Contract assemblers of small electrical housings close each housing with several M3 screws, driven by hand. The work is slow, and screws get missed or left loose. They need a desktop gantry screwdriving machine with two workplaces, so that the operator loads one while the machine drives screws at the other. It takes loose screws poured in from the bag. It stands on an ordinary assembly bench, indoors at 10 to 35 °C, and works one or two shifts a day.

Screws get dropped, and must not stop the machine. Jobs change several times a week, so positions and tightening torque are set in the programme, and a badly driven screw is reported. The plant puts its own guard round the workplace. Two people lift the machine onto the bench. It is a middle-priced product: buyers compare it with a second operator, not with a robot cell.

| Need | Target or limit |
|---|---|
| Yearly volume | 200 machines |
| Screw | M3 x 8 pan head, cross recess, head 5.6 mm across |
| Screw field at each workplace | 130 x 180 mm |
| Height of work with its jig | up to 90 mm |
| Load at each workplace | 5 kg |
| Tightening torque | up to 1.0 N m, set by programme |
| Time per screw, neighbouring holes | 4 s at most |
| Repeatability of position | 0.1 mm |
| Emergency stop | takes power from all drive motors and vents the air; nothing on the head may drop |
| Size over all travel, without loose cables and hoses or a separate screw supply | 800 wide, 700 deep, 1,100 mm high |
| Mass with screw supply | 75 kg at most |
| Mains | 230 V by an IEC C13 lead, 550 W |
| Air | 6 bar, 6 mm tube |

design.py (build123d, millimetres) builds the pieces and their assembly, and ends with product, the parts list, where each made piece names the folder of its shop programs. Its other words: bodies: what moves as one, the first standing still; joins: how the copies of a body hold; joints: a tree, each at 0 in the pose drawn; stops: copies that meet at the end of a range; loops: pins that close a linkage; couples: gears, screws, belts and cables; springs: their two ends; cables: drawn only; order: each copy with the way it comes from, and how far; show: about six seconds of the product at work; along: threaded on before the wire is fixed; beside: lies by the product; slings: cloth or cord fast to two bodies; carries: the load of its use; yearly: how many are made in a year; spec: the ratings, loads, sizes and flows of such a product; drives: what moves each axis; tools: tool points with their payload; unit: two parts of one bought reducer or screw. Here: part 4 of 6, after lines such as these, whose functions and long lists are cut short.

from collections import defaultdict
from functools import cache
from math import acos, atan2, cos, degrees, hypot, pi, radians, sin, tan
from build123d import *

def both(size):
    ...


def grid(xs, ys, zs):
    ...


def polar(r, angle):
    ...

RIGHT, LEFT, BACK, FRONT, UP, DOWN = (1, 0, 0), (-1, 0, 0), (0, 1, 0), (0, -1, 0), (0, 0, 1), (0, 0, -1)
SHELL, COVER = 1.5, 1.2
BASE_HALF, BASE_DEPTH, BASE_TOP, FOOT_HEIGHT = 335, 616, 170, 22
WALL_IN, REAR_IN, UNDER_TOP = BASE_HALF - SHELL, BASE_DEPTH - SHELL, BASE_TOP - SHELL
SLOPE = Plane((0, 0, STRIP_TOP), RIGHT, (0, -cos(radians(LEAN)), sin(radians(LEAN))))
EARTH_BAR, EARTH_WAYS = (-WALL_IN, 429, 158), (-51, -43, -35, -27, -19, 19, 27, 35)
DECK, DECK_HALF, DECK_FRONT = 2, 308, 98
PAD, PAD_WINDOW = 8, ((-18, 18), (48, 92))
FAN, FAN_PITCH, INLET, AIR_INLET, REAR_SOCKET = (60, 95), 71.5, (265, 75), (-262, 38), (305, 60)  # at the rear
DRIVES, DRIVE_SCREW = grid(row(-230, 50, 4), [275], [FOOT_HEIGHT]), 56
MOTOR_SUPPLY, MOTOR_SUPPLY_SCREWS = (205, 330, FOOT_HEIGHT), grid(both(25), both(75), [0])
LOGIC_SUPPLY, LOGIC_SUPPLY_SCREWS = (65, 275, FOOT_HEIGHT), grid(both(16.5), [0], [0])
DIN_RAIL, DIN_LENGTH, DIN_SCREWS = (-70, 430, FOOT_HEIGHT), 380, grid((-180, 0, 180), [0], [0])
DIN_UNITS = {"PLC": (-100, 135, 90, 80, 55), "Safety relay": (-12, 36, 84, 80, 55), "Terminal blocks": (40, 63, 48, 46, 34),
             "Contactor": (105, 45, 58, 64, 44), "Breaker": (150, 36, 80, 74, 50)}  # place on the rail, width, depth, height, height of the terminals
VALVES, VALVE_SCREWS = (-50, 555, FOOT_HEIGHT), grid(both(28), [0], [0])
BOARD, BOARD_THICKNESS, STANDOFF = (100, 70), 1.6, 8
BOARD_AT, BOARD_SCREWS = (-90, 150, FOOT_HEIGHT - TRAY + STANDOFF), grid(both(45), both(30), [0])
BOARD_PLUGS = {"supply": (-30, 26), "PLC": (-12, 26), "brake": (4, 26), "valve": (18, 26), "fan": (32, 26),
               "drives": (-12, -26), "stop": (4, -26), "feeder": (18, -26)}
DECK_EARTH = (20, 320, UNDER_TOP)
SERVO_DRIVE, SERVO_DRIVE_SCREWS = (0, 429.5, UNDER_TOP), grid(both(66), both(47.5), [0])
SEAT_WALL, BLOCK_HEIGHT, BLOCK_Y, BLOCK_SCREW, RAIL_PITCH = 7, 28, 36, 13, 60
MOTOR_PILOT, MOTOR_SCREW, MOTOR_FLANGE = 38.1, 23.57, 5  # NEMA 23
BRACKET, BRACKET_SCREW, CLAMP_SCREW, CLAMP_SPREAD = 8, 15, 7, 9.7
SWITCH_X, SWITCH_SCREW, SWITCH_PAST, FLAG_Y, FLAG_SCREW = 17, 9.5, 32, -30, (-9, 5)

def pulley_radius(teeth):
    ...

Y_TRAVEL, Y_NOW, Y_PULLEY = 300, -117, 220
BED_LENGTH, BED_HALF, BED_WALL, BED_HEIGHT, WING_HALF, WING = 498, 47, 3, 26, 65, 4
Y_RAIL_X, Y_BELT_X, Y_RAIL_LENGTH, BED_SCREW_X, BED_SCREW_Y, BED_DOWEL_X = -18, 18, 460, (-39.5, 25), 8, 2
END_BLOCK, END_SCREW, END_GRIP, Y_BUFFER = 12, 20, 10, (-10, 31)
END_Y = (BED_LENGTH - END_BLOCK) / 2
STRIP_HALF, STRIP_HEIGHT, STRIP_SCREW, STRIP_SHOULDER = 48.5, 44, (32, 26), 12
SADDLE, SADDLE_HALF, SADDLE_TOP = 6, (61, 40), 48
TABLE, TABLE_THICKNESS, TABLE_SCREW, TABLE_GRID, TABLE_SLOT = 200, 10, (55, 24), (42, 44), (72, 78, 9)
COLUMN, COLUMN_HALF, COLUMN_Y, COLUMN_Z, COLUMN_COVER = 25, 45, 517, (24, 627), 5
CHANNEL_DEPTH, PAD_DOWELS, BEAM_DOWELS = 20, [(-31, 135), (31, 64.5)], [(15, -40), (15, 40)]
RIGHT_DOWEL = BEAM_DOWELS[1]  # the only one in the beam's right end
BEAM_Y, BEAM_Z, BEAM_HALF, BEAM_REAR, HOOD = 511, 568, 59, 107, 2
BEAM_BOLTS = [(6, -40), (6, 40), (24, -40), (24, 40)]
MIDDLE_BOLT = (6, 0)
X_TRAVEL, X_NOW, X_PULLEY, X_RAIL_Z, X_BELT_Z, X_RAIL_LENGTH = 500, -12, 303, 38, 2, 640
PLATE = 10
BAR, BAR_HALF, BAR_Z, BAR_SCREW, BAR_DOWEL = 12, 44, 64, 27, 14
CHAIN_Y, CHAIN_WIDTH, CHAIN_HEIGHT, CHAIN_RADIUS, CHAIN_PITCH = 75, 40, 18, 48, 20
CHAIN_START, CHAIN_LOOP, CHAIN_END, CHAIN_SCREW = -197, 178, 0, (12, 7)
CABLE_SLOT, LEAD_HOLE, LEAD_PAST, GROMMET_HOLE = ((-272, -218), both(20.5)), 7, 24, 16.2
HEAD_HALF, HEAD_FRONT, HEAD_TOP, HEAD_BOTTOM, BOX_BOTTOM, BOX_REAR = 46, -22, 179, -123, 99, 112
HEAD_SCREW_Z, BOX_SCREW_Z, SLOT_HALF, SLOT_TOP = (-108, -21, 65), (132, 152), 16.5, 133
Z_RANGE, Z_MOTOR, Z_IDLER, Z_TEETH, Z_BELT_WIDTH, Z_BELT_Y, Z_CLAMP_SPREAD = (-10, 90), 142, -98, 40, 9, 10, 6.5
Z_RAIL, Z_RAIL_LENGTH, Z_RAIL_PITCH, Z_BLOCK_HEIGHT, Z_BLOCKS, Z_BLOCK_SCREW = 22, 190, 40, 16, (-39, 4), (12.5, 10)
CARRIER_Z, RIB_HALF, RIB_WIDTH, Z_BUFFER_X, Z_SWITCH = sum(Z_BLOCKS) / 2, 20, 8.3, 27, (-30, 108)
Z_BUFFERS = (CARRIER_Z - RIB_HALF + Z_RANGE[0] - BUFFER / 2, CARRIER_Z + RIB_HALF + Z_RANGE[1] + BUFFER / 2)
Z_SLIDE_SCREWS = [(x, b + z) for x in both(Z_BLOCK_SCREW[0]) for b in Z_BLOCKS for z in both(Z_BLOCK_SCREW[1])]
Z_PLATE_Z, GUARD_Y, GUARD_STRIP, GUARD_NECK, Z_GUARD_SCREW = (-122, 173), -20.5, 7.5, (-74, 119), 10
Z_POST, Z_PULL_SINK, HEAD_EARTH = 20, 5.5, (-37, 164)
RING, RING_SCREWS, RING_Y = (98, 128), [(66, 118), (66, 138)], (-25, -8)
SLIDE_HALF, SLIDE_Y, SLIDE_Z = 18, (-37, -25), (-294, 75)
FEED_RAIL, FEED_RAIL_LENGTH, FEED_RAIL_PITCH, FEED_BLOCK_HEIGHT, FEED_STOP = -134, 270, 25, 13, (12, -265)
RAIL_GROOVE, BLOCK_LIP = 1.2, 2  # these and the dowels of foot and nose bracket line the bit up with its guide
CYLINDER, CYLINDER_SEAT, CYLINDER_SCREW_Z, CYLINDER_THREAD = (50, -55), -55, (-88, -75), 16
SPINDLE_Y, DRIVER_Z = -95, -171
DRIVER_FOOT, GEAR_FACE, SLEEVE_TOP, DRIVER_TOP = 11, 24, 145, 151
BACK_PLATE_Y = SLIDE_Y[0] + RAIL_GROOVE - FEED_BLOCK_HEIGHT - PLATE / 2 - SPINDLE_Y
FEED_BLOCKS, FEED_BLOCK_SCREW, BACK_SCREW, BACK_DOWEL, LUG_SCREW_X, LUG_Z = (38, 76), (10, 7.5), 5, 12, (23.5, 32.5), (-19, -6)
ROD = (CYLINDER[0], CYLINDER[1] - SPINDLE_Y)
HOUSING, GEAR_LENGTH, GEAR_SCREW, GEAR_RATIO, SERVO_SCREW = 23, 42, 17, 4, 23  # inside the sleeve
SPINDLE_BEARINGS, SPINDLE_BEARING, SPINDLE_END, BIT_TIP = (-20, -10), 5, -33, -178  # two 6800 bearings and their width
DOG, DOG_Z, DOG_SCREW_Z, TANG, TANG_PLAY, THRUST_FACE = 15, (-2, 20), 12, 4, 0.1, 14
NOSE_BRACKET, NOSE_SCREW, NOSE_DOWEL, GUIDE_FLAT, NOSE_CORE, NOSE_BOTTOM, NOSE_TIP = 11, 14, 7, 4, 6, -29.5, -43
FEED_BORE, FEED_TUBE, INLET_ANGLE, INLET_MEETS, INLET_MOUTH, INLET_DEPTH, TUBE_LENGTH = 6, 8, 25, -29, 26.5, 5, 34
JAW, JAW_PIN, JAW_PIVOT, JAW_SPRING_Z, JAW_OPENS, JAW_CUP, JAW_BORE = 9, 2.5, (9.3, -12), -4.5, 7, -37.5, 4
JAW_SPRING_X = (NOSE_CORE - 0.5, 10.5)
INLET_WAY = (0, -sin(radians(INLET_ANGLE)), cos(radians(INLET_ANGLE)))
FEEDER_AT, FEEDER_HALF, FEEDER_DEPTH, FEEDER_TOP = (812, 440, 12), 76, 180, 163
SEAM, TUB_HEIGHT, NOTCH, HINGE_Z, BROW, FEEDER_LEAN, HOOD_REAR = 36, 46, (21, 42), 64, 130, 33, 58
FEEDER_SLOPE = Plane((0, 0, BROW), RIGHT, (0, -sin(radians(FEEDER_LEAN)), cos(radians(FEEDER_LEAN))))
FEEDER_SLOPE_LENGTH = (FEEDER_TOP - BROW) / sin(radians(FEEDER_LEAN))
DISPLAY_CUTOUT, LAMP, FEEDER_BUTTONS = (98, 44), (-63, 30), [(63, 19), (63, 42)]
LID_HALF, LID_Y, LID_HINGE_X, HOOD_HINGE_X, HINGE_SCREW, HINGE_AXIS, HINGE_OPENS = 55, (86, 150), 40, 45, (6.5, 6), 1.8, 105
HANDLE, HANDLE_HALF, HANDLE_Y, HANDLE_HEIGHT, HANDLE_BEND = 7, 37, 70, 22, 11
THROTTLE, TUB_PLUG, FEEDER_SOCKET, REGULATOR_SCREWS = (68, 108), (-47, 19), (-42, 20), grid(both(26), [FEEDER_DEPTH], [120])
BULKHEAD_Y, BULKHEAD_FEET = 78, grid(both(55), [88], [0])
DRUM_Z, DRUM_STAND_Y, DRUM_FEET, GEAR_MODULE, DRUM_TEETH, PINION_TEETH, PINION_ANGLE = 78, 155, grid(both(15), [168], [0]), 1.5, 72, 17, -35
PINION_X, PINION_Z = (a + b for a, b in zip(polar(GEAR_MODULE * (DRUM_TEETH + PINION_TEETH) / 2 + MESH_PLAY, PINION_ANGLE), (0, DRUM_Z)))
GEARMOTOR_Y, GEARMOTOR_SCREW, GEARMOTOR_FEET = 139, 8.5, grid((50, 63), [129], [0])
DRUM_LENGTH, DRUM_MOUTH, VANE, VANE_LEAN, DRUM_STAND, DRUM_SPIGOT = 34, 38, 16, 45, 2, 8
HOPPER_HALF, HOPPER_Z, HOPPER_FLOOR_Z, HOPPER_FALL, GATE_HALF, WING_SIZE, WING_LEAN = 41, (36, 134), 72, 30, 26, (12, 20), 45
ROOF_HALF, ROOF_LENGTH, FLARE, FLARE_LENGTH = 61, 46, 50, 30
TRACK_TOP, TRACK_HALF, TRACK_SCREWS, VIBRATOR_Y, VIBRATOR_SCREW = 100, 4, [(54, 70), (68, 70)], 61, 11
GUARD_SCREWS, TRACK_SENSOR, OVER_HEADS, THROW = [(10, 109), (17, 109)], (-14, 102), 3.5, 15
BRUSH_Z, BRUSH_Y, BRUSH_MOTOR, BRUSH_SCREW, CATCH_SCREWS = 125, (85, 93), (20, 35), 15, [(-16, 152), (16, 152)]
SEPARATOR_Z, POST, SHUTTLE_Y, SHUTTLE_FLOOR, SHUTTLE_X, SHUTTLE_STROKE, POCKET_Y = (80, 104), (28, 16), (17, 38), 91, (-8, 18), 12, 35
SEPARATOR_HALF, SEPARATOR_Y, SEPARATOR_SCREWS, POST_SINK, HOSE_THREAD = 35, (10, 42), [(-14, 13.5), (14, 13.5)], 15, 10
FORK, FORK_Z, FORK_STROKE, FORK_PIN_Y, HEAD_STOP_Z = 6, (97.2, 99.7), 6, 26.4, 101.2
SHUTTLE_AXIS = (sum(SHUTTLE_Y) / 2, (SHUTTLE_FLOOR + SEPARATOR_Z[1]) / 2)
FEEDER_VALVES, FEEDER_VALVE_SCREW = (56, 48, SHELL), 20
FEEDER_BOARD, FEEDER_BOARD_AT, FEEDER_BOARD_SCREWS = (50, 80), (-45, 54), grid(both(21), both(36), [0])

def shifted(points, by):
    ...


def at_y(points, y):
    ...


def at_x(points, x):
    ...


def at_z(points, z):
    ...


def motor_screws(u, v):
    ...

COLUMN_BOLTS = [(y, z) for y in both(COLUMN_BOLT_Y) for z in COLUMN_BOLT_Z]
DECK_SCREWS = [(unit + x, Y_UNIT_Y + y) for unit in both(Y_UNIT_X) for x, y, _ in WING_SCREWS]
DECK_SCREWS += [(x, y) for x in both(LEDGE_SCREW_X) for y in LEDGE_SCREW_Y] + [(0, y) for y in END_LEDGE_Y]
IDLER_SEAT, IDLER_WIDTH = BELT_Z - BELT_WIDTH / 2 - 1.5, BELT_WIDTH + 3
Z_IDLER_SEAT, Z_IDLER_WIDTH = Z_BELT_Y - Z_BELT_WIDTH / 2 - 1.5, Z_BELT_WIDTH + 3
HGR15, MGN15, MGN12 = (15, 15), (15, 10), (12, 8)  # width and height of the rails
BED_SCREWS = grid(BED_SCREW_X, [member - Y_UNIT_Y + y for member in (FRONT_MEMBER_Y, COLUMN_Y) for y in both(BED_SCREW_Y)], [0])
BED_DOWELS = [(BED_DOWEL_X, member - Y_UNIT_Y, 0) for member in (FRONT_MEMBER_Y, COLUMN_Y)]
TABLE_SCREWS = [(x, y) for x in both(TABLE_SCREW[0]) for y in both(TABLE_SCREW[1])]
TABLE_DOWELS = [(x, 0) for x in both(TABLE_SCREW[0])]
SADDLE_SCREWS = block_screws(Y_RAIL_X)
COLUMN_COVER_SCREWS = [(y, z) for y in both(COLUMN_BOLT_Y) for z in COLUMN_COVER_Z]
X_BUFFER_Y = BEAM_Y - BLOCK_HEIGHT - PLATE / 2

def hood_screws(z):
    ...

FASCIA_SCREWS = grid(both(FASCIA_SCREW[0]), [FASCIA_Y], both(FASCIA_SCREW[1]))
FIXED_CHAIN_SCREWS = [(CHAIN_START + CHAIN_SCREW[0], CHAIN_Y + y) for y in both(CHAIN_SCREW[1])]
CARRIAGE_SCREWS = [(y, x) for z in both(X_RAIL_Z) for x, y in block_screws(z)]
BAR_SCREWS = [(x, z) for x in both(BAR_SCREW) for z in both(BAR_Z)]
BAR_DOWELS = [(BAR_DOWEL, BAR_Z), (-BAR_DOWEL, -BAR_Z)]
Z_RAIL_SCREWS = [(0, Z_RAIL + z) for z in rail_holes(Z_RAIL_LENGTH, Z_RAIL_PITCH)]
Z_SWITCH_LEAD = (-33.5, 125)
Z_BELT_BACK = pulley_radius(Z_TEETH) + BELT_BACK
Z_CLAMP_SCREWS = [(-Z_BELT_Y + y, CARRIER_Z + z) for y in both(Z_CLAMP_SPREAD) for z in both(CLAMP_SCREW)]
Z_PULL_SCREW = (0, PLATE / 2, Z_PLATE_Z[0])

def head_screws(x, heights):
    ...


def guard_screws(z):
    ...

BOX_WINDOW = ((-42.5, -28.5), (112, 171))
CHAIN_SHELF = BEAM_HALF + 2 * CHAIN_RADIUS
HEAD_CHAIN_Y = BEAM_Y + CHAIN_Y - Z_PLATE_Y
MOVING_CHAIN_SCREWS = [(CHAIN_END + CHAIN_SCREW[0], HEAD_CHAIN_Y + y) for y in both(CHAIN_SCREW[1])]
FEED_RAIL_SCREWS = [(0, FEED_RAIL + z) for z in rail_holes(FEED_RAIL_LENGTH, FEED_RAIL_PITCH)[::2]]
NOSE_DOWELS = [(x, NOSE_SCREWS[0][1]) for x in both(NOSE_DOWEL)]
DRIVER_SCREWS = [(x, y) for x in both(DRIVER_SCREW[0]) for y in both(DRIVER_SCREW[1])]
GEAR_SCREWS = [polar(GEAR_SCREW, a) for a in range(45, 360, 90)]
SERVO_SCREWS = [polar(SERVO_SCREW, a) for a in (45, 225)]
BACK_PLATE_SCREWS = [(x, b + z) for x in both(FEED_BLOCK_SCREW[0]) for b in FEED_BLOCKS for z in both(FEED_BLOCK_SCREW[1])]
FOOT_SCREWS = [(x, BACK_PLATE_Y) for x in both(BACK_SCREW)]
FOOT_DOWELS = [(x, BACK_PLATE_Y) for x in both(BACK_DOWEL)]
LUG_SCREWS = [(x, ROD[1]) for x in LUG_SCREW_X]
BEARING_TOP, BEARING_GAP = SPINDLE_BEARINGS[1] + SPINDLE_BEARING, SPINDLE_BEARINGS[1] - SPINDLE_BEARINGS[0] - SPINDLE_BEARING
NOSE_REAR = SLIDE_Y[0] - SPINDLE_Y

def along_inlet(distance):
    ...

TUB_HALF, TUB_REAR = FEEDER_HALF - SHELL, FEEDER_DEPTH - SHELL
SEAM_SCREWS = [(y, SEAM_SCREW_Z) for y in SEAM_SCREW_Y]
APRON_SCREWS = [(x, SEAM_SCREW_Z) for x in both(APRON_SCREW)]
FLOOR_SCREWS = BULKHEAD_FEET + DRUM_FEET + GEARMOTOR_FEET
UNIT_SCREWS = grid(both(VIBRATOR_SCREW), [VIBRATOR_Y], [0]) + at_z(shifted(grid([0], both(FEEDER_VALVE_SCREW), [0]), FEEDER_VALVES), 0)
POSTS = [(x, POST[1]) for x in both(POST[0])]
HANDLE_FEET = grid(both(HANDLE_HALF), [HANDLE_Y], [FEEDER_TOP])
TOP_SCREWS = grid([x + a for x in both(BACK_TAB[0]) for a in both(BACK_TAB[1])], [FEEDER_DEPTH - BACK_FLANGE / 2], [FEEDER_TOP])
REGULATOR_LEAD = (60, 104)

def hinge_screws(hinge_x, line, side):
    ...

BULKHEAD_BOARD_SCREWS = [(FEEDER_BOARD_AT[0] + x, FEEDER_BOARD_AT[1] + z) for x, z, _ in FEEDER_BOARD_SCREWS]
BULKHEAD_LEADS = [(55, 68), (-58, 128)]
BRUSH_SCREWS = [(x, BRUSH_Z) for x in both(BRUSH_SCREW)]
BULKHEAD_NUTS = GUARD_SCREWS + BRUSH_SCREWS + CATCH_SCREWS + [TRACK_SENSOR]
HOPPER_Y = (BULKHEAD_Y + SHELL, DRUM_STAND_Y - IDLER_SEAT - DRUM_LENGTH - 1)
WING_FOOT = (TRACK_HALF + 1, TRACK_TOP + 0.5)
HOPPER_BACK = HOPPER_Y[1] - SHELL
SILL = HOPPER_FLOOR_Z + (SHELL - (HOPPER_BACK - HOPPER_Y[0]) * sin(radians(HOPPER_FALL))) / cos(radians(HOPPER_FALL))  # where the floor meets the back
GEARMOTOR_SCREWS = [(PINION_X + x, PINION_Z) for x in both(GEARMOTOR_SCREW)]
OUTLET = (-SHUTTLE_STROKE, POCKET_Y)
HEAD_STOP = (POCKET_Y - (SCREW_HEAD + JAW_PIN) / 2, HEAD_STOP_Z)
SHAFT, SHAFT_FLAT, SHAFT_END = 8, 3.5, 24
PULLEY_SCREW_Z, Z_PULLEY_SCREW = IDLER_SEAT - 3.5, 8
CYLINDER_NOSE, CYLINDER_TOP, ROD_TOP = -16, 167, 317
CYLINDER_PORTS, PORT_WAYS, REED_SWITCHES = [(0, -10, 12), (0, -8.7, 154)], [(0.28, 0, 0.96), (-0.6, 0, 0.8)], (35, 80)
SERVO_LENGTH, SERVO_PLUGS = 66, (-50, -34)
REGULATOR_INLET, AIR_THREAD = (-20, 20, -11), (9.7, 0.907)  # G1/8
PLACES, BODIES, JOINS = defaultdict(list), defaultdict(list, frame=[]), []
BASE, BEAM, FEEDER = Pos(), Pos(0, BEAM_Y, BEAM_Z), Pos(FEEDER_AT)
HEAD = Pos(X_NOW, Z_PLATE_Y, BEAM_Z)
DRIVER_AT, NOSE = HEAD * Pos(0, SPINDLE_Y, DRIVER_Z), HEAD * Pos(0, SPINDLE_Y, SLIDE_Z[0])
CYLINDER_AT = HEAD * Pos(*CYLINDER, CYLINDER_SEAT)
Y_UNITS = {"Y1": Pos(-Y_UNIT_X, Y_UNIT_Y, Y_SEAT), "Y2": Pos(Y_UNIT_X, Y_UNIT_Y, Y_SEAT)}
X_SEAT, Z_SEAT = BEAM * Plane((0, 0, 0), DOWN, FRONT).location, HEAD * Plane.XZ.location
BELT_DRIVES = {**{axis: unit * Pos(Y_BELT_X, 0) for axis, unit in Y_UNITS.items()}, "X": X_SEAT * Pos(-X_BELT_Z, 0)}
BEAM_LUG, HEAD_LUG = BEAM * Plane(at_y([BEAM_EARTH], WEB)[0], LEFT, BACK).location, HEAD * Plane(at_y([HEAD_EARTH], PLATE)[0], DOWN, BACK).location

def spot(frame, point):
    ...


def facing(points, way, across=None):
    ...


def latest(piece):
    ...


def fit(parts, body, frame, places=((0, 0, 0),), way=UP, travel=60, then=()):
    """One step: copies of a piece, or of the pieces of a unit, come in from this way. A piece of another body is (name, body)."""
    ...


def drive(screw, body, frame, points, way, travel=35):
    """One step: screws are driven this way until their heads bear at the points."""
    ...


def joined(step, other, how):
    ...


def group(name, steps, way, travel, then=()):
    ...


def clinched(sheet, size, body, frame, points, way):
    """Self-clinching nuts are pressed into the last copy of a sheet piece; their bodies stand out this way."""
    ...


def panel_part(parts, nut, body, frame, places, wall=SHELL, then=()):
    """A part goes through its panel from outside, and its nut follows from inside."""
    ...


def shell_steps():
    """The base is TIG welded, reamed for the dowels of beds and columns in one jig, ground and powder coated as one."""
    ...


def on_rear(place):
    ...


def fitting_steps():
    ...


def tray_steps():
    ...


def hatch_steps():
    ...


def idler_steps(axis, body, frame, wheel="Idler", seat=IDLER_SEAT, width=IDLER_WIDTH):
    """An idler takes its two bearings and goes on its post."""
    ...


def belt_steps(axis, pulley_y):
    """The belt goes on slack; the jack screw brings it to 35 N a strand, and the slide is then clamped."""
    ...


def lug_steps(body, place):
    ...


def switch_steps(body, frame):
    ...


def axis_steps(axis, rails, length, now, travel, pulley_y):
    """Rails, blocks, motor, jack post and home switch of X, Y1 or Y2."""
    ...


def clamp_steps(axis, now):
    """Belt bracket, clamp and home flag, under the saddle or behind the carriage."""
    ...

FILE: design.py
def bed_steps(axis):
    unit = Y_UNITS[axis]
    steps = [fit("Bed", "frame", unit), *axis_steps(axis, [unit * Pos(Y_RAIL_X, 0)], Y_RAIL_LENGTH, Y_NOW, Y_TRAVEL, Y_PULLEY)]
    for end in both(1):
        steps += [
            fit("End block", "frame", unit, [(0, end * END_Y, 0)]),
            drive("Cap screw M4x16", "frame", unit, grid(both(END_SCREW), [end * END_Y], [END_GRIP]), DOWN, 60),
            drive("Buffer", "frame", unit, at_y([Y_BUFFER], end * (END_Y - END_BLOCK / 2)), (0, end, 0), 12),
        ]
    dowels = [joined(fit("Dowel 4x12", "frame", unit, at_z([p], -12.5)), member, "press") for p, member in zip(BED_DOWELS, ("Front member-1", "Rear member-1"))]
    return [*dowels, *group(f"{axis} bed", steps, UP, 150), drive("Button screw M4x12", "frame", unit, BED_SCREWS, DOWN, 50)]


def deck_steps():
    top = UNDER_TOP + DECK
    steps = [
        fit("Deck", "frame", BASE, [(0, 0, UNDER_TOP)]),
        joined(fit("Earth stud", "frame", BASE, [DECK_EARTH], DOWN), "Deck-1", "weld"),
        fit("Servo drive", "frame", BASE, [SERVO_DRIVE], DOWN),
        drive("Button screw M4x8", "frame", BASE, at_z(shifted(SERVO_DRIVE_SCREWS, SERVO_DRIVE), top), DOWN),
    ]
    return [*group("deck", steps, UP, 100), drive("Button screw M4x6", "frame", BASE, at_z(DECK_SCREWS, top), DOWN)]


def table_steps(axis):
    unit = Y_UNITS[axis]
    saddle = unit * Pos(0, Y_NOW)
    steps = [fit("Saddle", axis, saddle), joined(fit("Dowel 4x12", axis, saddle, at_z(TABLE_DOWELS, SADDLE_TOP - 7)), latest("Saddle"), "press"), *clamp_steps(axis, Y_NOW)]
    return [
        *group(f"{axis} saddle", steps, UP, 60),
        drive("Cap screw M4x10", axis, saddle, at_z(SADDLE_SCREWS, BLOCK_HEIGHT + SADDLE), DOWN),
        *belt_steps(axis, Y_PULLEY),
        fit("Cover strip", "frame", unit),
        drive("Button screw M4x8", "frame", unit, grid(both(STRIP_SCREW[0]), [-BED_LENGTH / 2 - COVER], [STRIP_SCREW[1]]), BACK),
        drive("Button screw M4x8", "frame", unit, [(0, END_Y, STRIP_HEIGHT)], DOWN),
        fit("Table", axis, saddle, [Pos(0, 0, SADDLE_TOP) * Rot(0, 0, 180 if axis == "Y1" else 0)]),
        drive("Cap screw M5x12", axis, saddle, at_z(TABLE_SCREWS, SADDLE_TOP + TABLE_THICKNESS - 6), DOWN),
    ]


def column_steps(side, hand):
    frame, inward = Pos(hand * BASE_HALF, COLUMN_Y, 0), (-hand, 0, 0)
    return [
        joined(fit("Dowel 6x16", "frame", frame, facing(at_x(PAD_DOWELS, -hand * (SHELL + PAD)), (hand, 0, 0)), (hand, 0, 0)), f"Column pad-{1 if hand > 0 else 2}", "press"),
        *([fit("Column shim", "frame", frame, way=RIGHT)] if hand > 0 else []),
        fit(f"{side} column", "frame", frame, way=(hand, 0, 0)),
        drive("Cap screw M8x25", "frame", frame, at_x(COLUMN_BOLTS, hand * (COLUMN - 10)), inward, 50),
        drive("Buffer", "frame", frame, [(0, X_BUFFER_Y - COLUMN_Y, BEAM_Z)], (hand, 0, 0)),
        fit("Column cover", "frame", frame, [Rot(0, 0, 90 - 90 * hand) * Pos(-COLUMN_COVER, 0, 0)], inward),
        drive("Countersunk screw M4x12", "frame", frame, at_x(COLUMN_COVER_SCREWS, -hand * (COLUMN_COVER - 0.1)), (hand, 0, 0)),
    ]


def beam_steps():
    """The beam hangs on its two dowels in the left column, and the right column on the beam's one, over a shim picked to the gap at its foot.
    The right column's screws are tightened once the beam is level with the tables and square to their travel."""
    carriage = BEAM * Pos(X_NOW, -BLOCK_HEIGHT, 0)
    steps = [
        fit("Backbone", "frame", BEAM),
        *[joined(fit("Dowel 6x16", "frame", BEAM, facing(at_x(dowels, hand * (BASE_HALF - 8)), (hand, 0, 0)), (hand, 0, 0)), "Backbone-1", "press")
          for hand, dowels in ((-1, BEAM_DOWELS), (1, [RIGHT_DOWEL]))],
        *lug_steps("frame", BEAM_LUG),
        *axis_steps("X", [X_SEAT * Pos(x, 0) for x in both(X_RAIL_Z)], X_RAIL_LENGTH, X_NOW, X_TRAVEL, X_PULLEY),
        *group("carriage", [fit("Carriage", "X", carriage), *clamp_steps("X", X_NOW)], FRONT, 60),
        drive("Cap screw M4x10", "X", carriage, at_y(CARRIAGE_SCREWS, -SADDLE), BACK),
        *belt_steps("X", X_PULLEY),
    ]
    return [
        *column_steps("Left", -1),
        *group("beam", steps, RIGHT, 10, [(0, 0, 140)]),
        drive("Cap screw M6x30", "frame", BEAM, at_x(BEAM_BOLTS + [MIDDLE_BOLT], 8 - BASE_HALF - COLUMN), RIGHT, 50),
        *column_steps("Right", 1),
        drive("Cap screw M6x30", "frame", BEAM, at_x(BEAM_BOLTS, BASE_HALF + COLUMN - 8), LEFT, 50),
        fit("Beam floor", "frame", BEAM, [(0, 0, -BEAM_HALF)], BACK, 150),
        drive("Button screw M4x8", "frame", BEAM, hood_screws(-BEAM_HALF), UP),
        *group("beam hood", [fit("Beam hood", "frame", BEAM), clinched("Beam hood", 3, "frame", BEAM, at_z(FIXED_CHAIN_SCREWS, BEAM_HALF - HOOD), DOWN)], UP, 130),
        drive("Button screw M4x8", "frame", BEAM, hood_screws(BEAM_HALF), DOWN),
        joined(fit("Slot grommet", "frame", BEAM, [(0, CHAIN_Y, BEAM_HALF)]), "Beam hood-1", "snap"),
        fit("Spacer", "frame", BEAM, facing(shifted(FASCIA_SCREWS, (0, COVER, 0)), BACK), FRONT),
        fit("Fascia", "frame", BEAM, way=FRONT),
        drive("Button screw M4x16", "frame", BEAM, FASCIA_SCREWS, BACK),
        joined(fit("Dowel 4x24", "X", HEAD, facing(at_y(BAR_DOWELS, 3), BACK), FRONT), "Carriage-1", "press"),
        fit("Carriage bar", "X", HEAD, [Rot(0, turn, 0) * Pos(0, 1.5 * PLATE, BAR_Z) for turn in (0, 180)], FRONT),
    ]


def z_unit_steps():
    motor, idler, clamp = Z_SEAT * Pos(0, Z_MOTOR), Z_SEAT * Pos(0, Z_IDLER), pulley_radius(Z_TEETH)
    plate = [
        fit("Z plate", "X", HEAD),
        *lug_steps("X", HEAD_LUG),
        fit(["Brake stepper", ("Brake stepper shaft", "Z motor")], "X", motor, [Pos(0, 0, -PLATE) * Rot(0, 0, -90)], DOWN),
        drive("Cap screw M4x12", "X", motor, at_z(motor_screws(0, 0), -PLATE - MOTOR_FLANGE), UP, 110),
        fit("Z pulley", "Z motor", motor, [Rot(0, 0, -90)]),
        drive("Set screw M4x8", "Z motor", motor, [(0, -SHAFT_FLAT - Z_PULLEY_SCREW, Z_BELT_Y)], BACK, 20),
        fit("Z rail", "X", Z_SEAT, [(0, Z_RAIL, 0)]),
        drive("Cap screw M3x12", "X", Z_SEAT, at_z(Z_RAIL_SCREWS, MGN15[1] - 4.5), DOWN),
        *[fit("Z block", "Z", Z_SEAT, [(0, z, 0)], FRONT, 160) for z in reversed(Z_BLOCKS)],
        *switch_steps("X", Z_SEAT * Pos(Z_SWITCH)),
        drive("Buffer", "X", Z_SEAT, grid([Z_BUFFER_X], Z_BUFFERS, [0]), DOWN),
    ]
    carrier = [
        fit("Z carrier", "Z", HEAD),
        fit("Z belt clamp", "Z", Z_SEAT, [Pos(clamp, CARRIER_Z, Z_BELT_Y) * Rot(0, 0, 180)], DOWN),
        drive("Cap screw M3x12", "Z", HEAD, at_x(Z_CLAMP_SCREWS, Z_BELT_BACK + RIB_WIDTH), LEFT),
    ]
    face = Z_SEAT * Pos(0, 0, -SLIDE_Y[0])
    groove = face * Pos(0, 0, -RAIL_GROOVE)
    slide = [
        fit("Z slide", "Z", HEAD),
        fit("Feed rail", "Z", groove, [(0, FEED_RAIL, 0)]),
        drive("Cap screw M3x12", "Z", groove, at_z(FEED_RAIL_SCREWS, MGN12[1] - 4.5), DOWN),
        *[fit("Feed block", "driver", groove, [(0, DRIVER_Z + z, 0)], BACK, 180) for z in FEED_BLOCKS],
        fit("Stop ring", "Z", face, [(*FEED_STOP, 0)]),
        drive("Cap screw M4x12", "Z", face, [(*FEED_STOP, 6)], DOWN),
        fit("Cylinder bracket", "Z", HEAD, way=RIGHT),
        drive("Cap screw M4x16", "Z", HEAD, grid([SLIDE_HALF + BRACKET], [sum(SLIDE_Y) / 2], CYLINDER_SCREW_Z), LEFT),
    ]
    box = [
        fit("Motor box", "X", HEAD),
        joined(fit("Box floor", "X", HEAD, [(0, 0, BOX_BOTTOM)], DOWN), "Motor box-1", "weld"),
        *group("chain bracket", [fit("Chain bracket", "X", HEAD), clinched("Chain bracket", 3, "X", HEAD, at_z(MOVING_CHAIN_SCREWS, CHAIN_SHELF - SHELL), DOWN)], BACK, 60),
        joined(fit("Box grommet", "X", HEAD, [Plane((0, BOX_REAR, 0), RIGHT, BACK).location * Pos(0, -sum(BOX_WINDOW[1]))], BACK, 20), "Motor box-1", "snap"),
    ]
    JOINS.append(["Chain bracket-1", "Motor box-1", "weld"])
    return [
        *group("Z plate", plate, FRONT, 160),
        drive("Cap screw M5x25", "X", HEAD, at_y(BAR_SCREWS, 5.2), BACK, 50),
        *group("Z carrier", carrier, FRONT, 60),
        *group("Z idler post", [fit("Short idler post", "X", idler), *idler_steps("Z", "X", idler, "Z idler", Z_IDLER_SEAT, Z_IDLER_WIDTH)], FRONT, 60),
        fit("Z belt", "X", Z_SEAT, [(0, (Z_MOTOR + Z_IDLER) / 2, Z_BELT_Y)], "wound"),
        drive("Cap screw M3x20", "X", HEAD, shifted([Z_PULL_SCREW], (0, 0, Z_PULL_SINK)), UP),  # tensions the belt
        fit("Wide washer M6", "X", idler, [(0, 0, -PLATE - 1.6)], DOWN, 30),
        fit("Nut M6", "X", idler, [(0, 0, -PLATE - 1.6 - 5.2)], DOWN, 30),
        fit("Z guard", "X", HEAD, way=FRONT),
        drive("Button screw M3x6", "X", HEAD, guard_screws(Z_PLATE_Z[0] - SHELL), UP),
        drive("Button screw M3x6", "X", HEAD, guard_screws(Z_PLATE_Z[1] + SHELL), DOWN),
        *group("Z slide", slide, FRONT, 60),
        drive("Cap screw M3x20", "Z", HEAD, at_y(Z_SLIDE_SCREWS, SLIDE_Y[0] + 4.5), BACK),
        fit("Z cover", "X", HEAD, way=UP, travel=310),
        drive("Button screw M3x6", "X", HEAD, head_screws(HEAD_HALF, HEAD_SCREW_Z), LEFT),
        *group("motor box", box, BACK, 130),
        drive("Button screw M3x6", "X", HEAD, head_screws(-HEAD_HALF, HEAD_SCREW_Z + BOX_SCREW_Z), RIGHT),
        *group("ring bracket", [fit("Ring bracket", "X", HEAD), clinched("Ring bracket", 3, "X", HEAD, at_y(RING_SCREWS, RING_Y[1] + SHELL), BACK)], RIGHT, 60),
        drive("Button screw M3x8", "X", HEAD, head_screws(HEAD_HALF + SHELL, BOX_SCREW_Z), LEFT),
        *group("ring sensor", [fit("Ring sensor", "X", HEAD), fit("Ring coil", "X", HEAD, facing(at_y([RING], RING_Y[1]), FRONT), FRONT)], FRONT, 60),
        drive("Cap screw M3x16", "X", HEAD, at_y(RING_SCREWS, RING_Y[0] + 4), BACK),
        fit("Drag chain", "frame", BEAM, [(0, CHAIN_Y, 0)], BACK, 80),
        drive("Button screw M3x6", "frame", BEAM, at_z(FIXED_CHAIN_SCREWS, BEAM_HALF + 2), DOWN),
        drive("Button screw M3x6", "X", HEAD, at_z(MOVING_CHAIN_SCREWS, CHAIN_SHELF + 2), DOWN),
    ]


def driver_steps():
    frame, gear_top = DRIVER_AT, GEAR_FACE + GEAR_LENGTH
    rings = [("Spindle inner ring", "spindle"), "Spindle outer ring"]
    low, high, between = (at_z([(0, 0)], z) for z in (*SPINDLE_BEARINGS, SPINDLE_BEARINGS[0] + SPINDLE_BEARING))
    spindle = [
        fit("Spindle", "spindle", frame),
        fit(rings, "driver", frame, low),  # pressed on by the inner ring
        fit("Spindle spacer", "spindle", frame, between),
        fit("Bearing spacer", "driver", frame, between),
        fit(rings, "driver", frame, high),
        fit("Retaining ring", "spindle", frame, [(0, 0, BEARING_TOP)], "wound"),
    ]
    housing = [fit("Spindle housing", "driver", frame), *group("spindle shaft", spindle, UP, 60), fit("Thrust ring", "driver", frame, [(0, 0, BEARING_TOP)])]
    JOINS.extend([f"Spindle inner ring-{n}", "Spindle-1", "press"] for n in (1, 2))
    gearbox = fit(["Gearbox", ("Sun hub", "servo")], "driver", frame, [(0, 0, GEAR_FACE)])
    gearbox["put"] += fit("Gearbox shaft", "spindle", frame, [Pos(0, 0, GEAR_FACE) * Rot(180, 0, 0)])["put"]
    JOINS.append(["Servo shaft-1", "Sun hub-1", "press"])  # the gearbox grips the motor's shaft with a clamp collar of its own
    cap = [fit("Upper cap", "driver", frame, [(0, 0, SLEEVE_TOP)]), *panel_part("Driver socket", "Socket nut", "driver", frame, [Pos(0, 0, DRIVER_TOP)], DRIVER_TOP - SLEEVE_TOP)]
    steps = [
        gearbox,
        fit(["Servo", ("Servo shaft", "servo")], "driver", frame, [Pos(0, 0, gear_top) * Rot(180, 0, 0)]),
        drive("Cap screw M4x12", "driver", frame, at_z(SERVO_SCREWS, gear_top + MOTOR_FLANGE), DOWN, 80),
        fit("Drive dog", "spindle", frame, way=DOWN),
        drive("Set screw M4x4", "spindle", frame, [(SHAFT_FLAT + 4, 0, DOG_SCREW_Z)], LEFT),
        fit("Lower cap", "driver", frame, way=DOWN, travel=80),
        drive("Cap screw M4x16", "driver", frame, at_z(GEAR_SCREWS, DRIVER_FOOT + 4.4), UP, 60),
        *group("spindle housing", housing, DOWN, 80),
        fit("Driver foot", "driver", frame, way=DOWN),
        fit("Sleeve", "driver", frame, travel=130),
        drive("Cap screw M3x30", "driver", frame, at_z(DRIVER_SCREWS, 3.5), UP, 50),
        *group("upper cap", cap, UP, 40),
        drive("Cap screw M3x10", "driver", frame, at_z(DRIVER_SCREWS, DRIVER_TOP - 3.2), DOWN),
        fit("Bit holder", "spindle", frame, way=DOWN),
        joined(fit("Bit", "spindle", frame, way=DOWN), "Bit holder-1", "magnet"),
    ]
    return [
        *group("back plate", [fit("Back plate", "driver", frame, [(0, BACK_PLATE_Y, 0)]),
                              joined(fit("Dowel 4x12", "driver", frame, at_z(FOOT_DOWELS, DRIVER_FOOT - 6), DOWN), "Back plate-1", "press")], FRONT, 60),
        drive("Cap screw M3x10", "driver", frame, at_y(BACK_PLATE_SCREWS, BACK_PLATE_Y - PLATE / 2 + 3), BACK),
        *group("driver", steps, DOWN, 7, [(0, -120, 0)]),
        drive("Cap screw M4x16", "driver", frame, at_z(FOOT_SCREWS, 4.4), UP),
        fit(["Driver plug", "Driver boot"], "driver", frame, [(0, 0, DRIVER_TOP)]),
    ]

def cylinder_steps():
    rod = DRIVER_AT * Pos(ROD)
    cylinder = [
        fit(["Cylinder", ("Piston rod", "rod")], "Z", CYLINDER_AT),
        *[joined(fit("Reed switch", "Z", CYLINDER_AT, [(0, 0, z)], UP, 320), "Cylinder-1", "clamp") for z in REED_SWITCHES],
        drive("Button screw M3x6", "Z", CYLINDER_AT, grid([-3], [13], REED_SWITCHES), RIGHT),
        fit("Return spring", "Z", CYLINDER_AT, [(0, 0, CYLINDER_TOP)], travel=170),
        fit("Stroke sleeve", "rod", CYLINDER_AT, travel=170),
        joined(fit("Rod cap", "rod", CYLINDER_AT), "Piston rod-1", "press"),
        fit("Elbow", "Z", CYLINDER_AT, [facing([port], FRONT, way)[0] for port, way in zip(CYLINDER_PORTS, PORT_WAYS)], FRONT, 20),
    ]
    return [
        *group("cylinder", cylinder, UP, 100),
        fit("Cylinder nut", "Z", CYLINDER_AT, [Pos(0, 0, -BRACKET) * Rot(180, 0, 30)], DOWN, 70),
        fit("Push rod", "rod", rod, way=DOWN),
        fit("Cushion spring", "rod", rod, [(0, 0, LUG_Z[1])], DOWN, 80),
        fit("Lug", "driver", DRIVER_AT, way=DOWN),
        drive("Cap screw M4x16", "driver", DRIVER_AT, at_z(LUG_SCREWS, LUG_Z[0] + 11), UP),
        fit("Washer M6", "rod", rod, [(0, 0, LUG_Z[0] - 1.6)], DOWN),
        fit("Lock nut M6", "rod", rod, [Pos(0, 0, LUG_Z[0] - 1.6) * Rot(180, 0, 0)], DOWN),
    ]


JAWS = {"right jaw": NOSE, "left jaw": NOSE * Rot(0, 0, 180)}


def nose_steps():
    spigot = NOSE * facing([along_inlet(INLET_MOUTH - INLET_DEPTH)], INLET_WAY)[0]
    body = [
        fit("Nose", "Z", NOSE),
        joined(fit("Bit guide", "Z", NOSE), "Nose-1", "press"),
        joined(fit("Feed spigot", "Z", spigot), "Nose-1", "press"),
    ]
    steps = [
        fit("Nose bracket", "Z", NOSE, way=DOWN, travel=70),
        joined(fit("Dowel 4x12", "Z", HEAD, facing(at_y(NOSE_DOWELS, SLIDE_Y[0] - 6), BACK), BACK, 25), "Z slide-1", "press"),
        drive("Cap screw M3x16", "Z", NOSE, grid(both(NOSE_SCREW), [NOSE_REAR - 10], [NOSE_BRACKET / 2]), BACK),
        *group("nose", body, DOWN, 73),
        drive("Set screw M3x4", "Z", NOSE, [(-GUIDE_FLAT - 4, 0, NOSE_BRACKET / 2)], RIGHT),
        joined(fit("Hose sleeve", "Z", spigot, [(0, 0, TUBE_LENGTH)], UP, 16), "Feed spigot-1", "snap"),
    ]
    for jaw, frame in JAWS.items():
        steps += [
            fit("Jaw spring", "Z", frame, facing([(JAW_SPRING_X[0], 0, JAW_SPRING_Z)], RIGHT), RIGHT, 30),
            fit("Jaw", jaw, frame, way=RIGHT, travel=30),
            joined(fit("Dowel 2.5x16", "Z", frame, facing([(JAW_PIVOT[0], -8, JAW_PIVOT[1])], BACK), FRONT, 20), "Nose-1", "press"),
        ]
    return steps


DRUM_AT = FEEDER * Plane((0, DRUM_STAND_Y, DRUM_Z), RIGHT, FRONT).location
PINION_AT = FEEDER * Plane((PINION_X, DRUM_STAND_Y - IDLER_SEAT, PINION_Z), RIGHT, FRONT).location * Rot(0, 0, PINION_ANGLE)
FEEDER_BOARD_FRAME = FEEDER * Plane((FEEDER_BOARD_AT[0], BULKHEAD_Y + SHELL - STANDOFF, FEEDER_BOARD_AT[1]), RIGHT, FRONT).location
SHUTTLE_CYLINDER = FEEDER * Plane((SEPARATOR_HALF, *SHUTTLE_AXIS), z_dir=LEFT).location
BRUSH_AT, FORK_PIN = FEEDER * Plane((0, BULKHEAD_Y, BRUSH_Z), RIGHT, BACK).location, FEEDER * Pos(0, FORK_PIN_Y, SEPARATOR_Z[1])


def flared(x, y, z):
    """Places of a right and a left plate that lean outward; their undersides begin at x and -x."""
    dz, dx = polar(SHELL / 2, FLARE)
    return [Pos(hand * (x - dx), y, z + dz) * Rot(0, hand * (90 - FLARE) - 90, 0) for hand in (1, -1)]


def feeder_works_steps():
    frame, top = FEEDER, SEPARATOR_Z[1]
    gearmotor = PINION_AT * Pos(0, 0, DRUM_STAND_Y - IDLER_SEAT - GEARMOTOR_Y)
    motor = fit("Gearmotor", "frame", gearmotor, [Rot(0, 0, -PINION_ANGLE) * Rot(180, 0, 0)])
    motor["put"] += fit("Gearmotor shaft", "pinion", gearmotor, [Rot(180, 0, 0)])["put"]
    pinion = [
        motor,
        *group("gearmotor bracket", [fit("Gearmotor bracket", "frame", frame), clinched("Gearmotor bracket", 3, "frame", frame, at_z(GEARMOTOR_FEET, SHELL + 2), UP)], BACK, 60),
        drive("Button screw M3x6", "frame", frame, at_y(GEARMOTOR_SCREWS, GEARMOTOR_Y + 2), FRONT),
        fit("Pinion", "pinion", PINION_AT, way=DOWN),
        drive("Set screw M3x4", "pinion", PINION_AT, [(5.5, 0, -3)], LEFT),
    ]
    drum = [
        fit("Drum stand", "frame", frame),
        clinched("Drum stand", 3, "frame", frame, at_z(DRUM_FEET, SHELL + DRUM_STAND), UP),
        fit("Drum axle", "frame", DRUM_AT),
        fit("Washer M6", "frame", DRUM_AT, [(0, 0, -DRUM_STAND - 1.6)], DOWN),
        fit("Nut M6", "frame", DRUM_AT, [(0, 0, -DRUM_STAND - 1.6 - 5.2)], DOWN),
        fit("Drum", "drum", DRUM_AT, [(0, 0, IDLER_SEAT)]),
        fit("E-clip", "frame", DRUM_AT, [(0, 0, IDLER_SEAT + IDLER_WIDTH)], LEFT, 10),
    ]
    wing = Pos(WING_FOOT[0], 0, WING_FOOT[1]) * Rot(0, -WING_LEAN, 0)
    hopper = [
        fit("Hopper", "frame", frame),
        joined(fit("Hopper plate", "frame", frame, [Pos(0, HOPPER_Y[0], HOPPER_FLOOR_Z) * Rot(-HOPPER_FALL, 0, 0)], FRONT), "Hopper-1", "weld"),
        joined(fit("Hopper gusset", "frame", frame, flared(GATE_HALF + 1, HOPPER_BACK, SILL), UP, 100), "Hopper-1", "weld"),
        joined(fit("Track wing", "frame", frame * Pos(0, HOPPER_Y[1] + WING_SIZE[1] / 2), [wing, Rot(0, 0, 180) * wing], BACK), "Hopper-1", "weld"),
        joined(fit("Hopper roof", "frame", frame, [Pos(0, HOPPER_BACK, HOPPER_Z[1]) * Rot(HOPPER_FALL, 0, 0)]), "Hopper-1", "weld"),
        joined(fit("Hopper cheek", "frame", frame, flared(HOPPER_HALF - 0.5, HOPPER_Y[0], HOPPER_Z[1])), "Hopper-1", "weld"),
    ]
    JOINS.append(["Hopper-1", "Bulkhead-1", "weld"])
    bulkhead = [
        fit("Bulkhead", "frame", frame),
        clinched("Bulkhead", 3, "frame", frame, at_z(BULKHEAD_FEET, 2 * SHELL), UP),
        clinched("Bulkhead", 3, "frame", frame, at_y(BULKHEAD_NUTS, BULKHEAD_Y + SHELL), BACK),
        joined(fit("Standoff", "frame", frame, facing(at_y(BULKHEAD_BOARD_SCREWS, BULKHEAD_Y + SHELL), FRONT), BACK, 10), "Bulkhead-1", "press"),
        *group("hopper", hopper, BACK, 60),
        joined(fit("Grommet", "frame", frame, facing(at_y(BULKHEAD_LEADS, BULKHEAD_Y), FRONT), FRONT), "Bulkhead-1", "snap"),
        fit(["Brush motor", ("Brush motor shaft", "brush")], "frame", BRUSH_AT, way=DOWN),
        fit("Hood catch", "frame", frame, way=FRONT),
        drive("Button screw M3x5", "frame", frame, at_y(BRUSH_SCREWS + CATCH_SCREWS, BULKHEAD_Y - 2), BACK),
        joined(fit("Brush", "brush", BRUSH_AT, [(0, 0, BRUSH_Y[0] - BULKHEAD_Y)], UP, 12, [(0, 0, 70)]), "Brush motor shaft-1", "press"),
        fit("Track guard", "frame", frame, way=FRONT),
        drive("Button screw M3x5", "frame", frame, at_y(GUARD_SCREWS, BULKHEAD_Y - SHELL), BACK),
        fit("Track sensor", "frame", frame, at_y([TRACK_SENSOR], BULKHEAD_Y), FRONT),
        drive("Cap screw M3x16", "frame", frame, at_y([TRACK_SENSOR], BULKHEAD_Y - 12), BACK),
        fit("Feeder board", "frame", FEEDER_BOARD_FRAME),
        drive("Button screw M3x6", "frame", FEEDER_BOARD_FRAME, at_z(FEEDER_BOARD_SCREWS, BOARD_THICKNESS), DOWN),
    ]
    fork = [fit("Fork", "fork", frame), joined(fit("Dowel 2.5x8", "fork", FORK_PIN, [(0, 0, -5.2)]), "Fork-1", "press")]
    shuttle = [
        fit("Shuttle", "shuttle", frame),
        *group("fork", fork, UP, 20),
        joined(fit("Dowel 2.5x16", "shuttle", frame, facing([(SHUTTLE_X[0] + 0.5, *HEAD_STOP)], RIGHT), LEFT, 20), "Shuttle-1", "press"),
    ]
    separator = [
        fit("Separator", "frame", frame),
        fit("Hose fitting", "frame", frame, facing([(*OUTLET, SEPARATOR_Z[0])], DOWN, RIGHT), DOWN, 20),
        *group("shuttle", shuttle, UP, 30),
        fit(["Pin cylinder", ("Pin rod", "shuttle")], "frame", SHUTTLE_CYLINDER, way=DOWN),
        fit("Separator cover", "frame", frame, [(0, 0, top)]),
        drive("Button screw M3x8", "frame", frame, at_z(SEPARATOR_SCREWS, top + 3), DOWN),
        fit("Elbow", "frame", frame, [Pos(*OUTLET, top + 3) * Rot(0, 0, 180)]),
    ]
    return [
        fit("Feeder tub", "frame", frame),
        *[clinched("Feeder tub", 3, "frame", frame, at_x(SEAM_SCREWS, hand * (TUB_HALF - SHELL)), (-hand, 0, 0)) for hand in both(1)],
        clinched("Feeder tub", 3, "frame", frame, at_y(APRON_SCREWS, 2 * SHELL), BACK),
        clinched("Feeder tub", 3, "frame", frame, at_y(APRON_SCREWS, TUB_REAR - SHELL), FRONT),
        joined(fit("Notch liner", "frame", frame), "Feeder tub-1", "weld"),
        *panel_part("Round socket", "Socket nut", "frame", frame, facing(at_y([FEEDER_SOCKET], TUB_REAR), BACK)),
        joined(fit("White plug", "frame", frame, facing(at_y([TUB_PLUG], SHELL), FRONT), FRONT), "Feeder tub-1", "snap"),
        *group("pinion", pinion, UP, 80),
        *group("drum", drum, Vector(*polar(-1, PINION_ANGLE)).rotate(Axis.X, 90), 6, [(0, 0, 130)]),
        *group("bulkhead", bulkhead, FRONT, WING_SIZE[1] + 0.5, [(0, 0, 170)]),
        drive("Button screw M3x5", "frame", frame, FLOOR_SCREWS, UP, 10),
        fit("Vibrator", "frame", frame, [(0, VIBRATOR_Y, SHELL)], UP, 3, [(40, 0, 0), (0, 0, 160)]),
        fit("Feeder valves", "frame", frame, [FEEDER_VALVES], UP, 80),
        drive("Button screw M3x6", "frame", frame, UNIT_SCREWS, UP, 10),
        fit("Track", "frame", frame, way=FRONT, travel=110),
        drive("Cap screw M3x12", "frame", frame, at_x(TRACK_SCREWS, TRACK_HALF), LEFT),
        fit("Separator post", "frame", frame, at_z(POSTS, SHELL), UP, 100),
        drive("Button screw M4x8", "frame", frame, at_z(POSTS, 0), UP, 10),
        *group("separator", separator, UP, 120),
        drive("Cap screw M4x16", "frame", frame, at_z(POSTS, top - POST_SINK), DOWN),
        joined(fit("Feeder foot", "frame", frame, grid(both(58), (22, 160), [0]), DOWN, 10), "Feeder tub-1", "glue"),
    ]


HINGES = {"lid": FEEDER * Pos(0, LID_Y[1], FEEDER_TOP), "hood": FEEDER * Plane((0, 0, HINGE_Z), LEFT, FRONT).location}


def hinge_steps(body, hinge_x):
    frame = HINGES[body]
    return [
        fit(["Fixed leaf", ("Moving leaf", body)], "frame", frame, grid(both(hinge_x), [0], [0])),
        *[drive("Button screw M2.5x4", owner, frame, at_z(hinge_screws(hinge_x, 0, side), 1), DOWN) for owner, side in (("frame", 1), (body, -1))],
    ]


def feeder_case_steps():
    frame, slope = FEEDER, FEEDER * FEEDER_SLOPE.location
    case = [
        fit("Feeder case", "frame", frame),
        clinched("Feeder case", 2.5, "frame", HINGES["lid"], at_z(hinge_screws(LID_HINGE_X, 0, 1), -SHELL), DOWN),
        fit("Handle", "frame", frame, [(0, HANDLE_Y, FEEDER_TOP)]),
        drive("Button screw M4x8", "frame", frame, at_z(HANDLE_FEET, FEEDER_TOP - SHELL), UP),
        *panel_part("Needle valve", "Thin nut M10", "frame", frame, facing(at_x([THROTTLE], -FEEDER_HALF), LEFT)),
    ]
    back = [
        fit("Feeder back", "frame", frame),
        clinched("Feeder back", 3, "frame", frame, at_z(TOP_SCREWS, FEEDER_TOP - 2 * SHELL), DOWN),
        clinched("Feeder back", 3, "frame", frame, shifted(REGULATOR_SCREWS, (0, -SHELL, 0)), FRONT),
        joined(fit("Grommet", "frame", frame, facing(at_y([REGULATOR_LEAD], FEEDER_DEPTH), BACK), BACK), "Feeder back-1", "snap"),
        fit(["Regulator", "Exhaust valve"], "frame", frame, [(0, *REGULATOR_SCREWS[0][1:])], BACK),
        drive("Button screw M3x5", "frame", frame, shifted(REGULATOR_SCREWS, (0, 2, 0)), FRONT),
        fit("Inlet fitting", "frame", frame * Pos(0, *REGULATOR_SCREWS[0][1:]), facing([REGULATOR_INLET], LEFT), LEFT, 30),
    ]
    hood = [
        fit("Feeder hood", "hood", frame),
        clinched("Feeder hood", 2.5, "hood", HINGES["hood"], at_z(hinge_screws(HOOD_HINGE_X, 0, -1), -SHELL), DOWN),
        joined(fit(["Display", "Display glass"], "hood", slope, [(0, FEEDER_SLOPE_LENGTH / 2, 0)]), "Feeder hood-1", "snap"),
        *panel_part("Alarm lamp", "Thin nut M10", "hood", slope, [Pos(LAMP)]),
        *panel_part("Feeder button", "Thin nut M10", "hood", slope, [Pos(p) for p in FEEDER_BUTTONS]),
    ]
    apron = [fit("Apron", "frame", frame), clinched("Apron", 2.5, "frame", HINGES["hood"], at_z(hinge_screws(HOOD_HINGE_X, 0, 1), -SHELL), DOWN)]
    lid = [fit("Feeder lid", "lid", frame, [(0, 0, FEEDER_TOP)]), clinched("Feeder lid", 2.5, "lid", HINGES["lid"], at_z(hinge_screws(LID_HINGE_X, 0, -1), -SHELL), DOWN)]
    return [
        *group("feeder back", back, BACK, 60),
        drive("Button screw M3x5", "frame", frame, at_y(APRON_SCREWS, FEEDER_DEPTH), FRONT),
        *group("feeder case", case, UP, 140),
        drive("Button screw M3x5", "frame", frame, TOP_SCREWS, DOWN),
        *[drive("Button screw M3x5", "frame", frame, at_x(SEAM_SCREWS, hand * FEEDER_HALF), (-hand, 0, 0)) for hand in both(1)],
        *group("apron", apron, FRONT, 60),
        drive("Button screw M3x5", "frame", frame, at_y(APRON_SCREWS, 0), BACK),
        *group("hood", hood, UP, 120),
        *hinge_steps("hood", HOOD_HINGE_X),
        *group("lid", lid, UP, 60),
        *hinge_steps("lid", LID_HINGE_X),
        fit(["Plug nut", "Plug boot"], "frame", frame, facing(at_y([FEEDER_SOCKET], TUB_REAR), BACK), BACK),
        fit(["Plug nut", "Plug boot"], "frame", BASE, on_rear(REAR_SOCKET), BACK),
    ]


ORDER = [
    *shell_steps(), *fitting_steps(), *tray_steps(), *bed_steps("Y1"), *bed_steps("Y2"), *deck_steps(), *table_steps("Y1"), *table_steps("Y2"),
    *beam_steps(), *z_unit_steps(), *driver_steps(), *cylinder_steps(), *nose_steps(), *hatch_steps(),
    *feeder_works_steps(), *feeder_case_steps(),
]


# ---------------------------------------------------------------- cables and air lines

MAINS, EARTH, POWER, SIGNAL, MOTOR = (6, "black rubber"), (3, "#a8c030 plastic"), (4, "red plastic"), (2.5, "grey plastic"), (7, "black rubber")
SERVO_CABLE, AIR, FEED_HOSE, THIN = (7, "#70c060 plastic"), (4, "#e4e4e2 plastic"), (FEED_TUBE, "clear"), (2, "red plastic")
HOSE_BENDS = (75, 100)  # under the separator, and everywhere else; the 8 x 6 nylon hose keeps a bore of 5.85 for the head of 5.6


def run(kind, body, corners, frame=BASE, radius=None):
    """Points and directions along straights, with bends at the corners: of this radius, or of a little over three diameters."""
    radius, corners = radius or 3.1 * kind[0], [Vector(spot(frame, c)) for c in corners]
    ways = [(b - a).normalized() for a, b in zip(corners, corners[1:])]
    points = [(corners[0], ways[0])]
    for corner, before, after in zip(corners[1:], ways, ways[1:]):
        tangent = radius * tan(radians(before.get_angle(after) / 2))
        points += [(corner - before * tangent, before), (corner + after * tangent, after)] if tangent > 0.2 else []
    return [[body, [round(v, 2) for v in p], [round(v, 3) for v in way]] for p, way in points + [(corners[-1], ways[-1])]]


def cable(kind, corners, frame=BASE, body="frame", then=()):
    """then: runs on further bodies; between two runs the cable hangs free."""
    through = run(kind, body, corners, frame) + [point for more in then for point in run(kind, *more)]
    return {"d": kind[0], "finish": kind[1], "through": through}


def pair(corners, frame=BASE, body="frame"):
    """Two cores side by side."""
    return [cable((1.3, colour), shifted(corners, (side, side, side)), frame, body) for side, colour in ((0.7, "red plastic"), (-0.7, "black plastic"))]


def rise(point, z):
    return [point, (point[0], point[1], z)]


def drop(z, point):
    return rise(point, z)[::-1]


def lead_in(point, way, length):
    return [tuple(Vector(point) - Vector(way) * length), tuple(point)]


def terminal(unit, number, side):
    x, width, depth, _, high = DIN_UNITS[unit]
    return (DIN_RAIL[0] + x - width / 2 + 4.5 + 9 * number, DIN_RAIL[1] + side * (depth / 2 - 7), FOOT_HEIGHT + high)


def drive_plug(axis, y):
    x, middle, z = DRIVES[("Z", "Y1", "Y2", "X").index(axis)]
    return (x + 4, middle + y, z + 86)


def supply_terminal(supply, x):
    return (supply[0] + x, supply[1] + 8 - {MOTOR_SUPPLY: 215, LOGIC_SUPPLY: 129}[supply] / 2, FOOT_HEIGHT + 18)


def servo_plug(x, length):
    return lead_in((x, SERVO_DRIVE[1] - 65, UNDER_TOP - 15), BACK, length)


def board_plug(name):
    return spot(Pos(BOARD_AT), (*BOARD_PLUGS[name], BOARD_THICKNESS))


def behind_console(x, v, depth, length=45):
    return lead_in(SLOPE.from_local_coords((x, v, -depth)), SLOPE.z_dir, length)


def forward(number, z=113):
    """From the PLC over the drives toward the console."""
    x, y, _ = start = terminal("PLC", number, -1)
    return [*rise(start, z), (x, 150, z)]


def home_lead(axis, travel):
    y = -travel / 2 - SWITCH_PAST
    return [spot(BELT_DRIVES[axis], p) for p in ((SWITCH_X, y - LEAD_PAST, 9), (SWITCH_X + 4.2, y - 3.5, 9))]


# Lanes to the beam and the head: depth and y in the left column, height through its foot and out of its top, y and offset in the drag chain
LANES = {"head earth": (15.6, 39.5, 62, 578, 12.6, 0), "beam earth": (15.6, 35.5, 62, 590, 0, 0), "Z motor": (16, 29, 56, 578, 4.5, 0), "servo": (7.9, 38, 72, 562, -8, 0),
         "X motor": (8.4, 29, 64, 562, 0, 0), "down": (2.3, 39.6, 78, 545, -14.3, 2.2), "up": (2.3, 35.4, 78, 545, -14.3, -2.2), "Z home": (2, 31.8, 76, 545, -2, -3),
         "ring": (2, 29.2, 76, 545, -2, 0), "reeds": (2, 26.6, 76, 545, -2, 3), "X home": (11.6, 33.2, 70, 553, 0, 0)}
EARTHS = shifted(grid([4.5], EARTH_WAYS, [-4.5]), EARTH_BAR)


def up_column(lane, start):
    """From x = start in the base, through the column and into the beam."""
    depth, y, foot, top = LANES[lane][:4]
    x, narrow = -BASE_HALF - depth, COLUMN_Y + y
    wide = narrow - 30
    return [(start, wide, foot), (x, wide, foot), (x, wide, 455), (x, narrow, 485), (x, narrow, top)]


def to_head(kind, lane, source, start, beyond, free=()):
    """On through the drag chain; beyond is in the head's coordinates."""
    corners, (y, offset) = up_column(lane, start), LANES[lane][4:]
    _, narrow, top = corners[-1]
    y, x, middle = BEAM_Y + CHAIN_Y + y, CABLE_SLOT[0][0] + 17, BEAM_Z + BEAM_HALF + CHAIN_HEIGHT / 2 + CHAIN_RADIUS
    low, high = (middle + side * (CHAIN_RADIUS + offset) for side in both(1))
    corners += [(-315, narrow, top), (x, y, top), (x, y, low), (CHAIN_LOOP, y, low)]
    line = cable(kind, [*source, *corners], then=[("X", [(CHAIN_LOOP, y, high), (X_NOW + CHAIN_END - 4, y, high), *[spot(HEAD, p) for p in beyond]]), *free])
    bend = next(k for k, point in enumerate(line["through"]) if point[0] == "X")
    line["through"].insert(bend, ["frame", [CHAIN_LOOP + CHAIN_RADIUS + offset, y, middle], list(UP)])
    return line


def head_cables():
    chain, level, plug = HEAD_CHAIN_Y, CHAIN_SHELF + CHAIN_HEIGHT / 2, DRIVER_TOP + 72
    window, servo_seat = sum(BOX_WINDOW[0]) / 2, GEAR_FACE + GEAR_LENGTH
    servo_top = servo_seat + SERVO_LENGTH
    ports = [lead_in(Vector(port) + (0, -8, 0) + Vector(way) * 15, -Vector(way), 12) for port, way in zip(CYLINDER_PORTS, PORT_WAYS)]
    valve = [(VALVES[0] - 28, y, 60) for y in (531.6, 527.4)]
    sensor = [rise(terminal("PLC", n, 1), 92) for n in (3, 4, 5)]
    reed, spare = (11, 0), [(8 + x, -14 - a / 120, 104 + z) for a in range(0, -361, -45) for x, z in [polar(12, a)]]
    return [
        to_head(MOTOR, "Z motor", [*rise(drive_plug("Z", 38), 132), (-290, 313, 132), (-290, 470, 54)], -290, [(window + 1, chain + 4.5, Z_MOTOR), (window + 1, 82, Z_MOTOR)]),
        to_head(SERVO_CABLE, "servo", [*servo_plug(-40, 24)[::-1], (-40, 355, 72), (-275, 355, 72)], -275,
                [(-70, chain - 8, level - 6), (-80, 40, level - 12), (-89, -25, level + 14)], [("driver", lead_in((0, 0, plug), DOWN, 5), DRIVER_AT)]),
        to_head(AIR, "down", [valve[0], (-110, 531.6, 60)], -290, [(-58, chain - 14, level + 2), (-74, 40, level - 2), (-80, -15, level + 18)], [("Z", ports[1], CYLINDER_AT)]),
        to_head(AIR, "up", [valve[1], (-110, 527.4, 60)], -290, [(-58, chain - 14, level - 2), (-70, 40, level - 4), (-76, -15, level + 16)],
                [("Z", [(-22, -27, 190), (2, -32, 158), (26, -28, 118), (16, -18, 66), *ports[0]], CYLINDER_AT)]),
        to_head(SIGNAL, "Z home", sensor[0], -280, [(window - 3, chain - 2, 152), (window - 3, 40, 152), (Z_SWITCH_LEAD[0], 25, Z_SWITCH_LEAD[1]),
                                                    (Z_SWITCH_LEAD[0], -8, Z_SWITCH_LEAD[1]), (Z_SWITCH[0] - 4.2, -8, Z_SWITCH[1] + 3.5)]),
        to_head(SIGNAL, "ring", sensor[1], -280, [(-16, chain - 2, level), (-16, chain - 2, RING[1] + 12), (78, chain - 2, RING[1] + 12), (78, RING_Y[1], RING[1] + 12)]),
        to_head(SIGNAL, "reeds", sensor[2], -280, [(-55, chain - 2, level + 9), (-66, 40, level), (-72, -15, level + 17)],
                [("Z", [(-22, -22, 196), (6, -26, 164), (21, -16, 128), *spare[:-2], (11, -6, 118), *lead_in((*reed, REED_SWITCHES[1] + 11), DOWN, 12)], CYLINDER_AT)]),
        *pair([(*reed, REED_SWITCHES[1] - 11), (*reed, REED_SWITCHES[0] + 11)], CYLINDER_AT, "Z"),
        *[cable(SIGNAL, [(3 * side, 0, DRIVER_TOP - 10), (3 * side, 0, servo_top + 1.3), (27 * side, 13, servo_top + 1.3), (27 * side, 13, 72), (24 * side, -4, 72),
                         (24 * side, -4, servo_seat - SERVO_PLUGS[1])], DRIVER_AT, "driver") for side in both(1)],  # their loops let the cap come off
        to_head(EARTH, "head earth", [*rise(EARTHS[6], 128), (-300, 470, 128), (-300, 490, 62)], -300,
                [(window - 3, chain + 12.6, 162), (window - 3, 50, 162), (window - 6, 30, 138), *lead_in(spot(HEAD.inverse() * HEAD_LUG, (14, 0, 2)), UP, 12)]),
        feed_hose(),
    ]
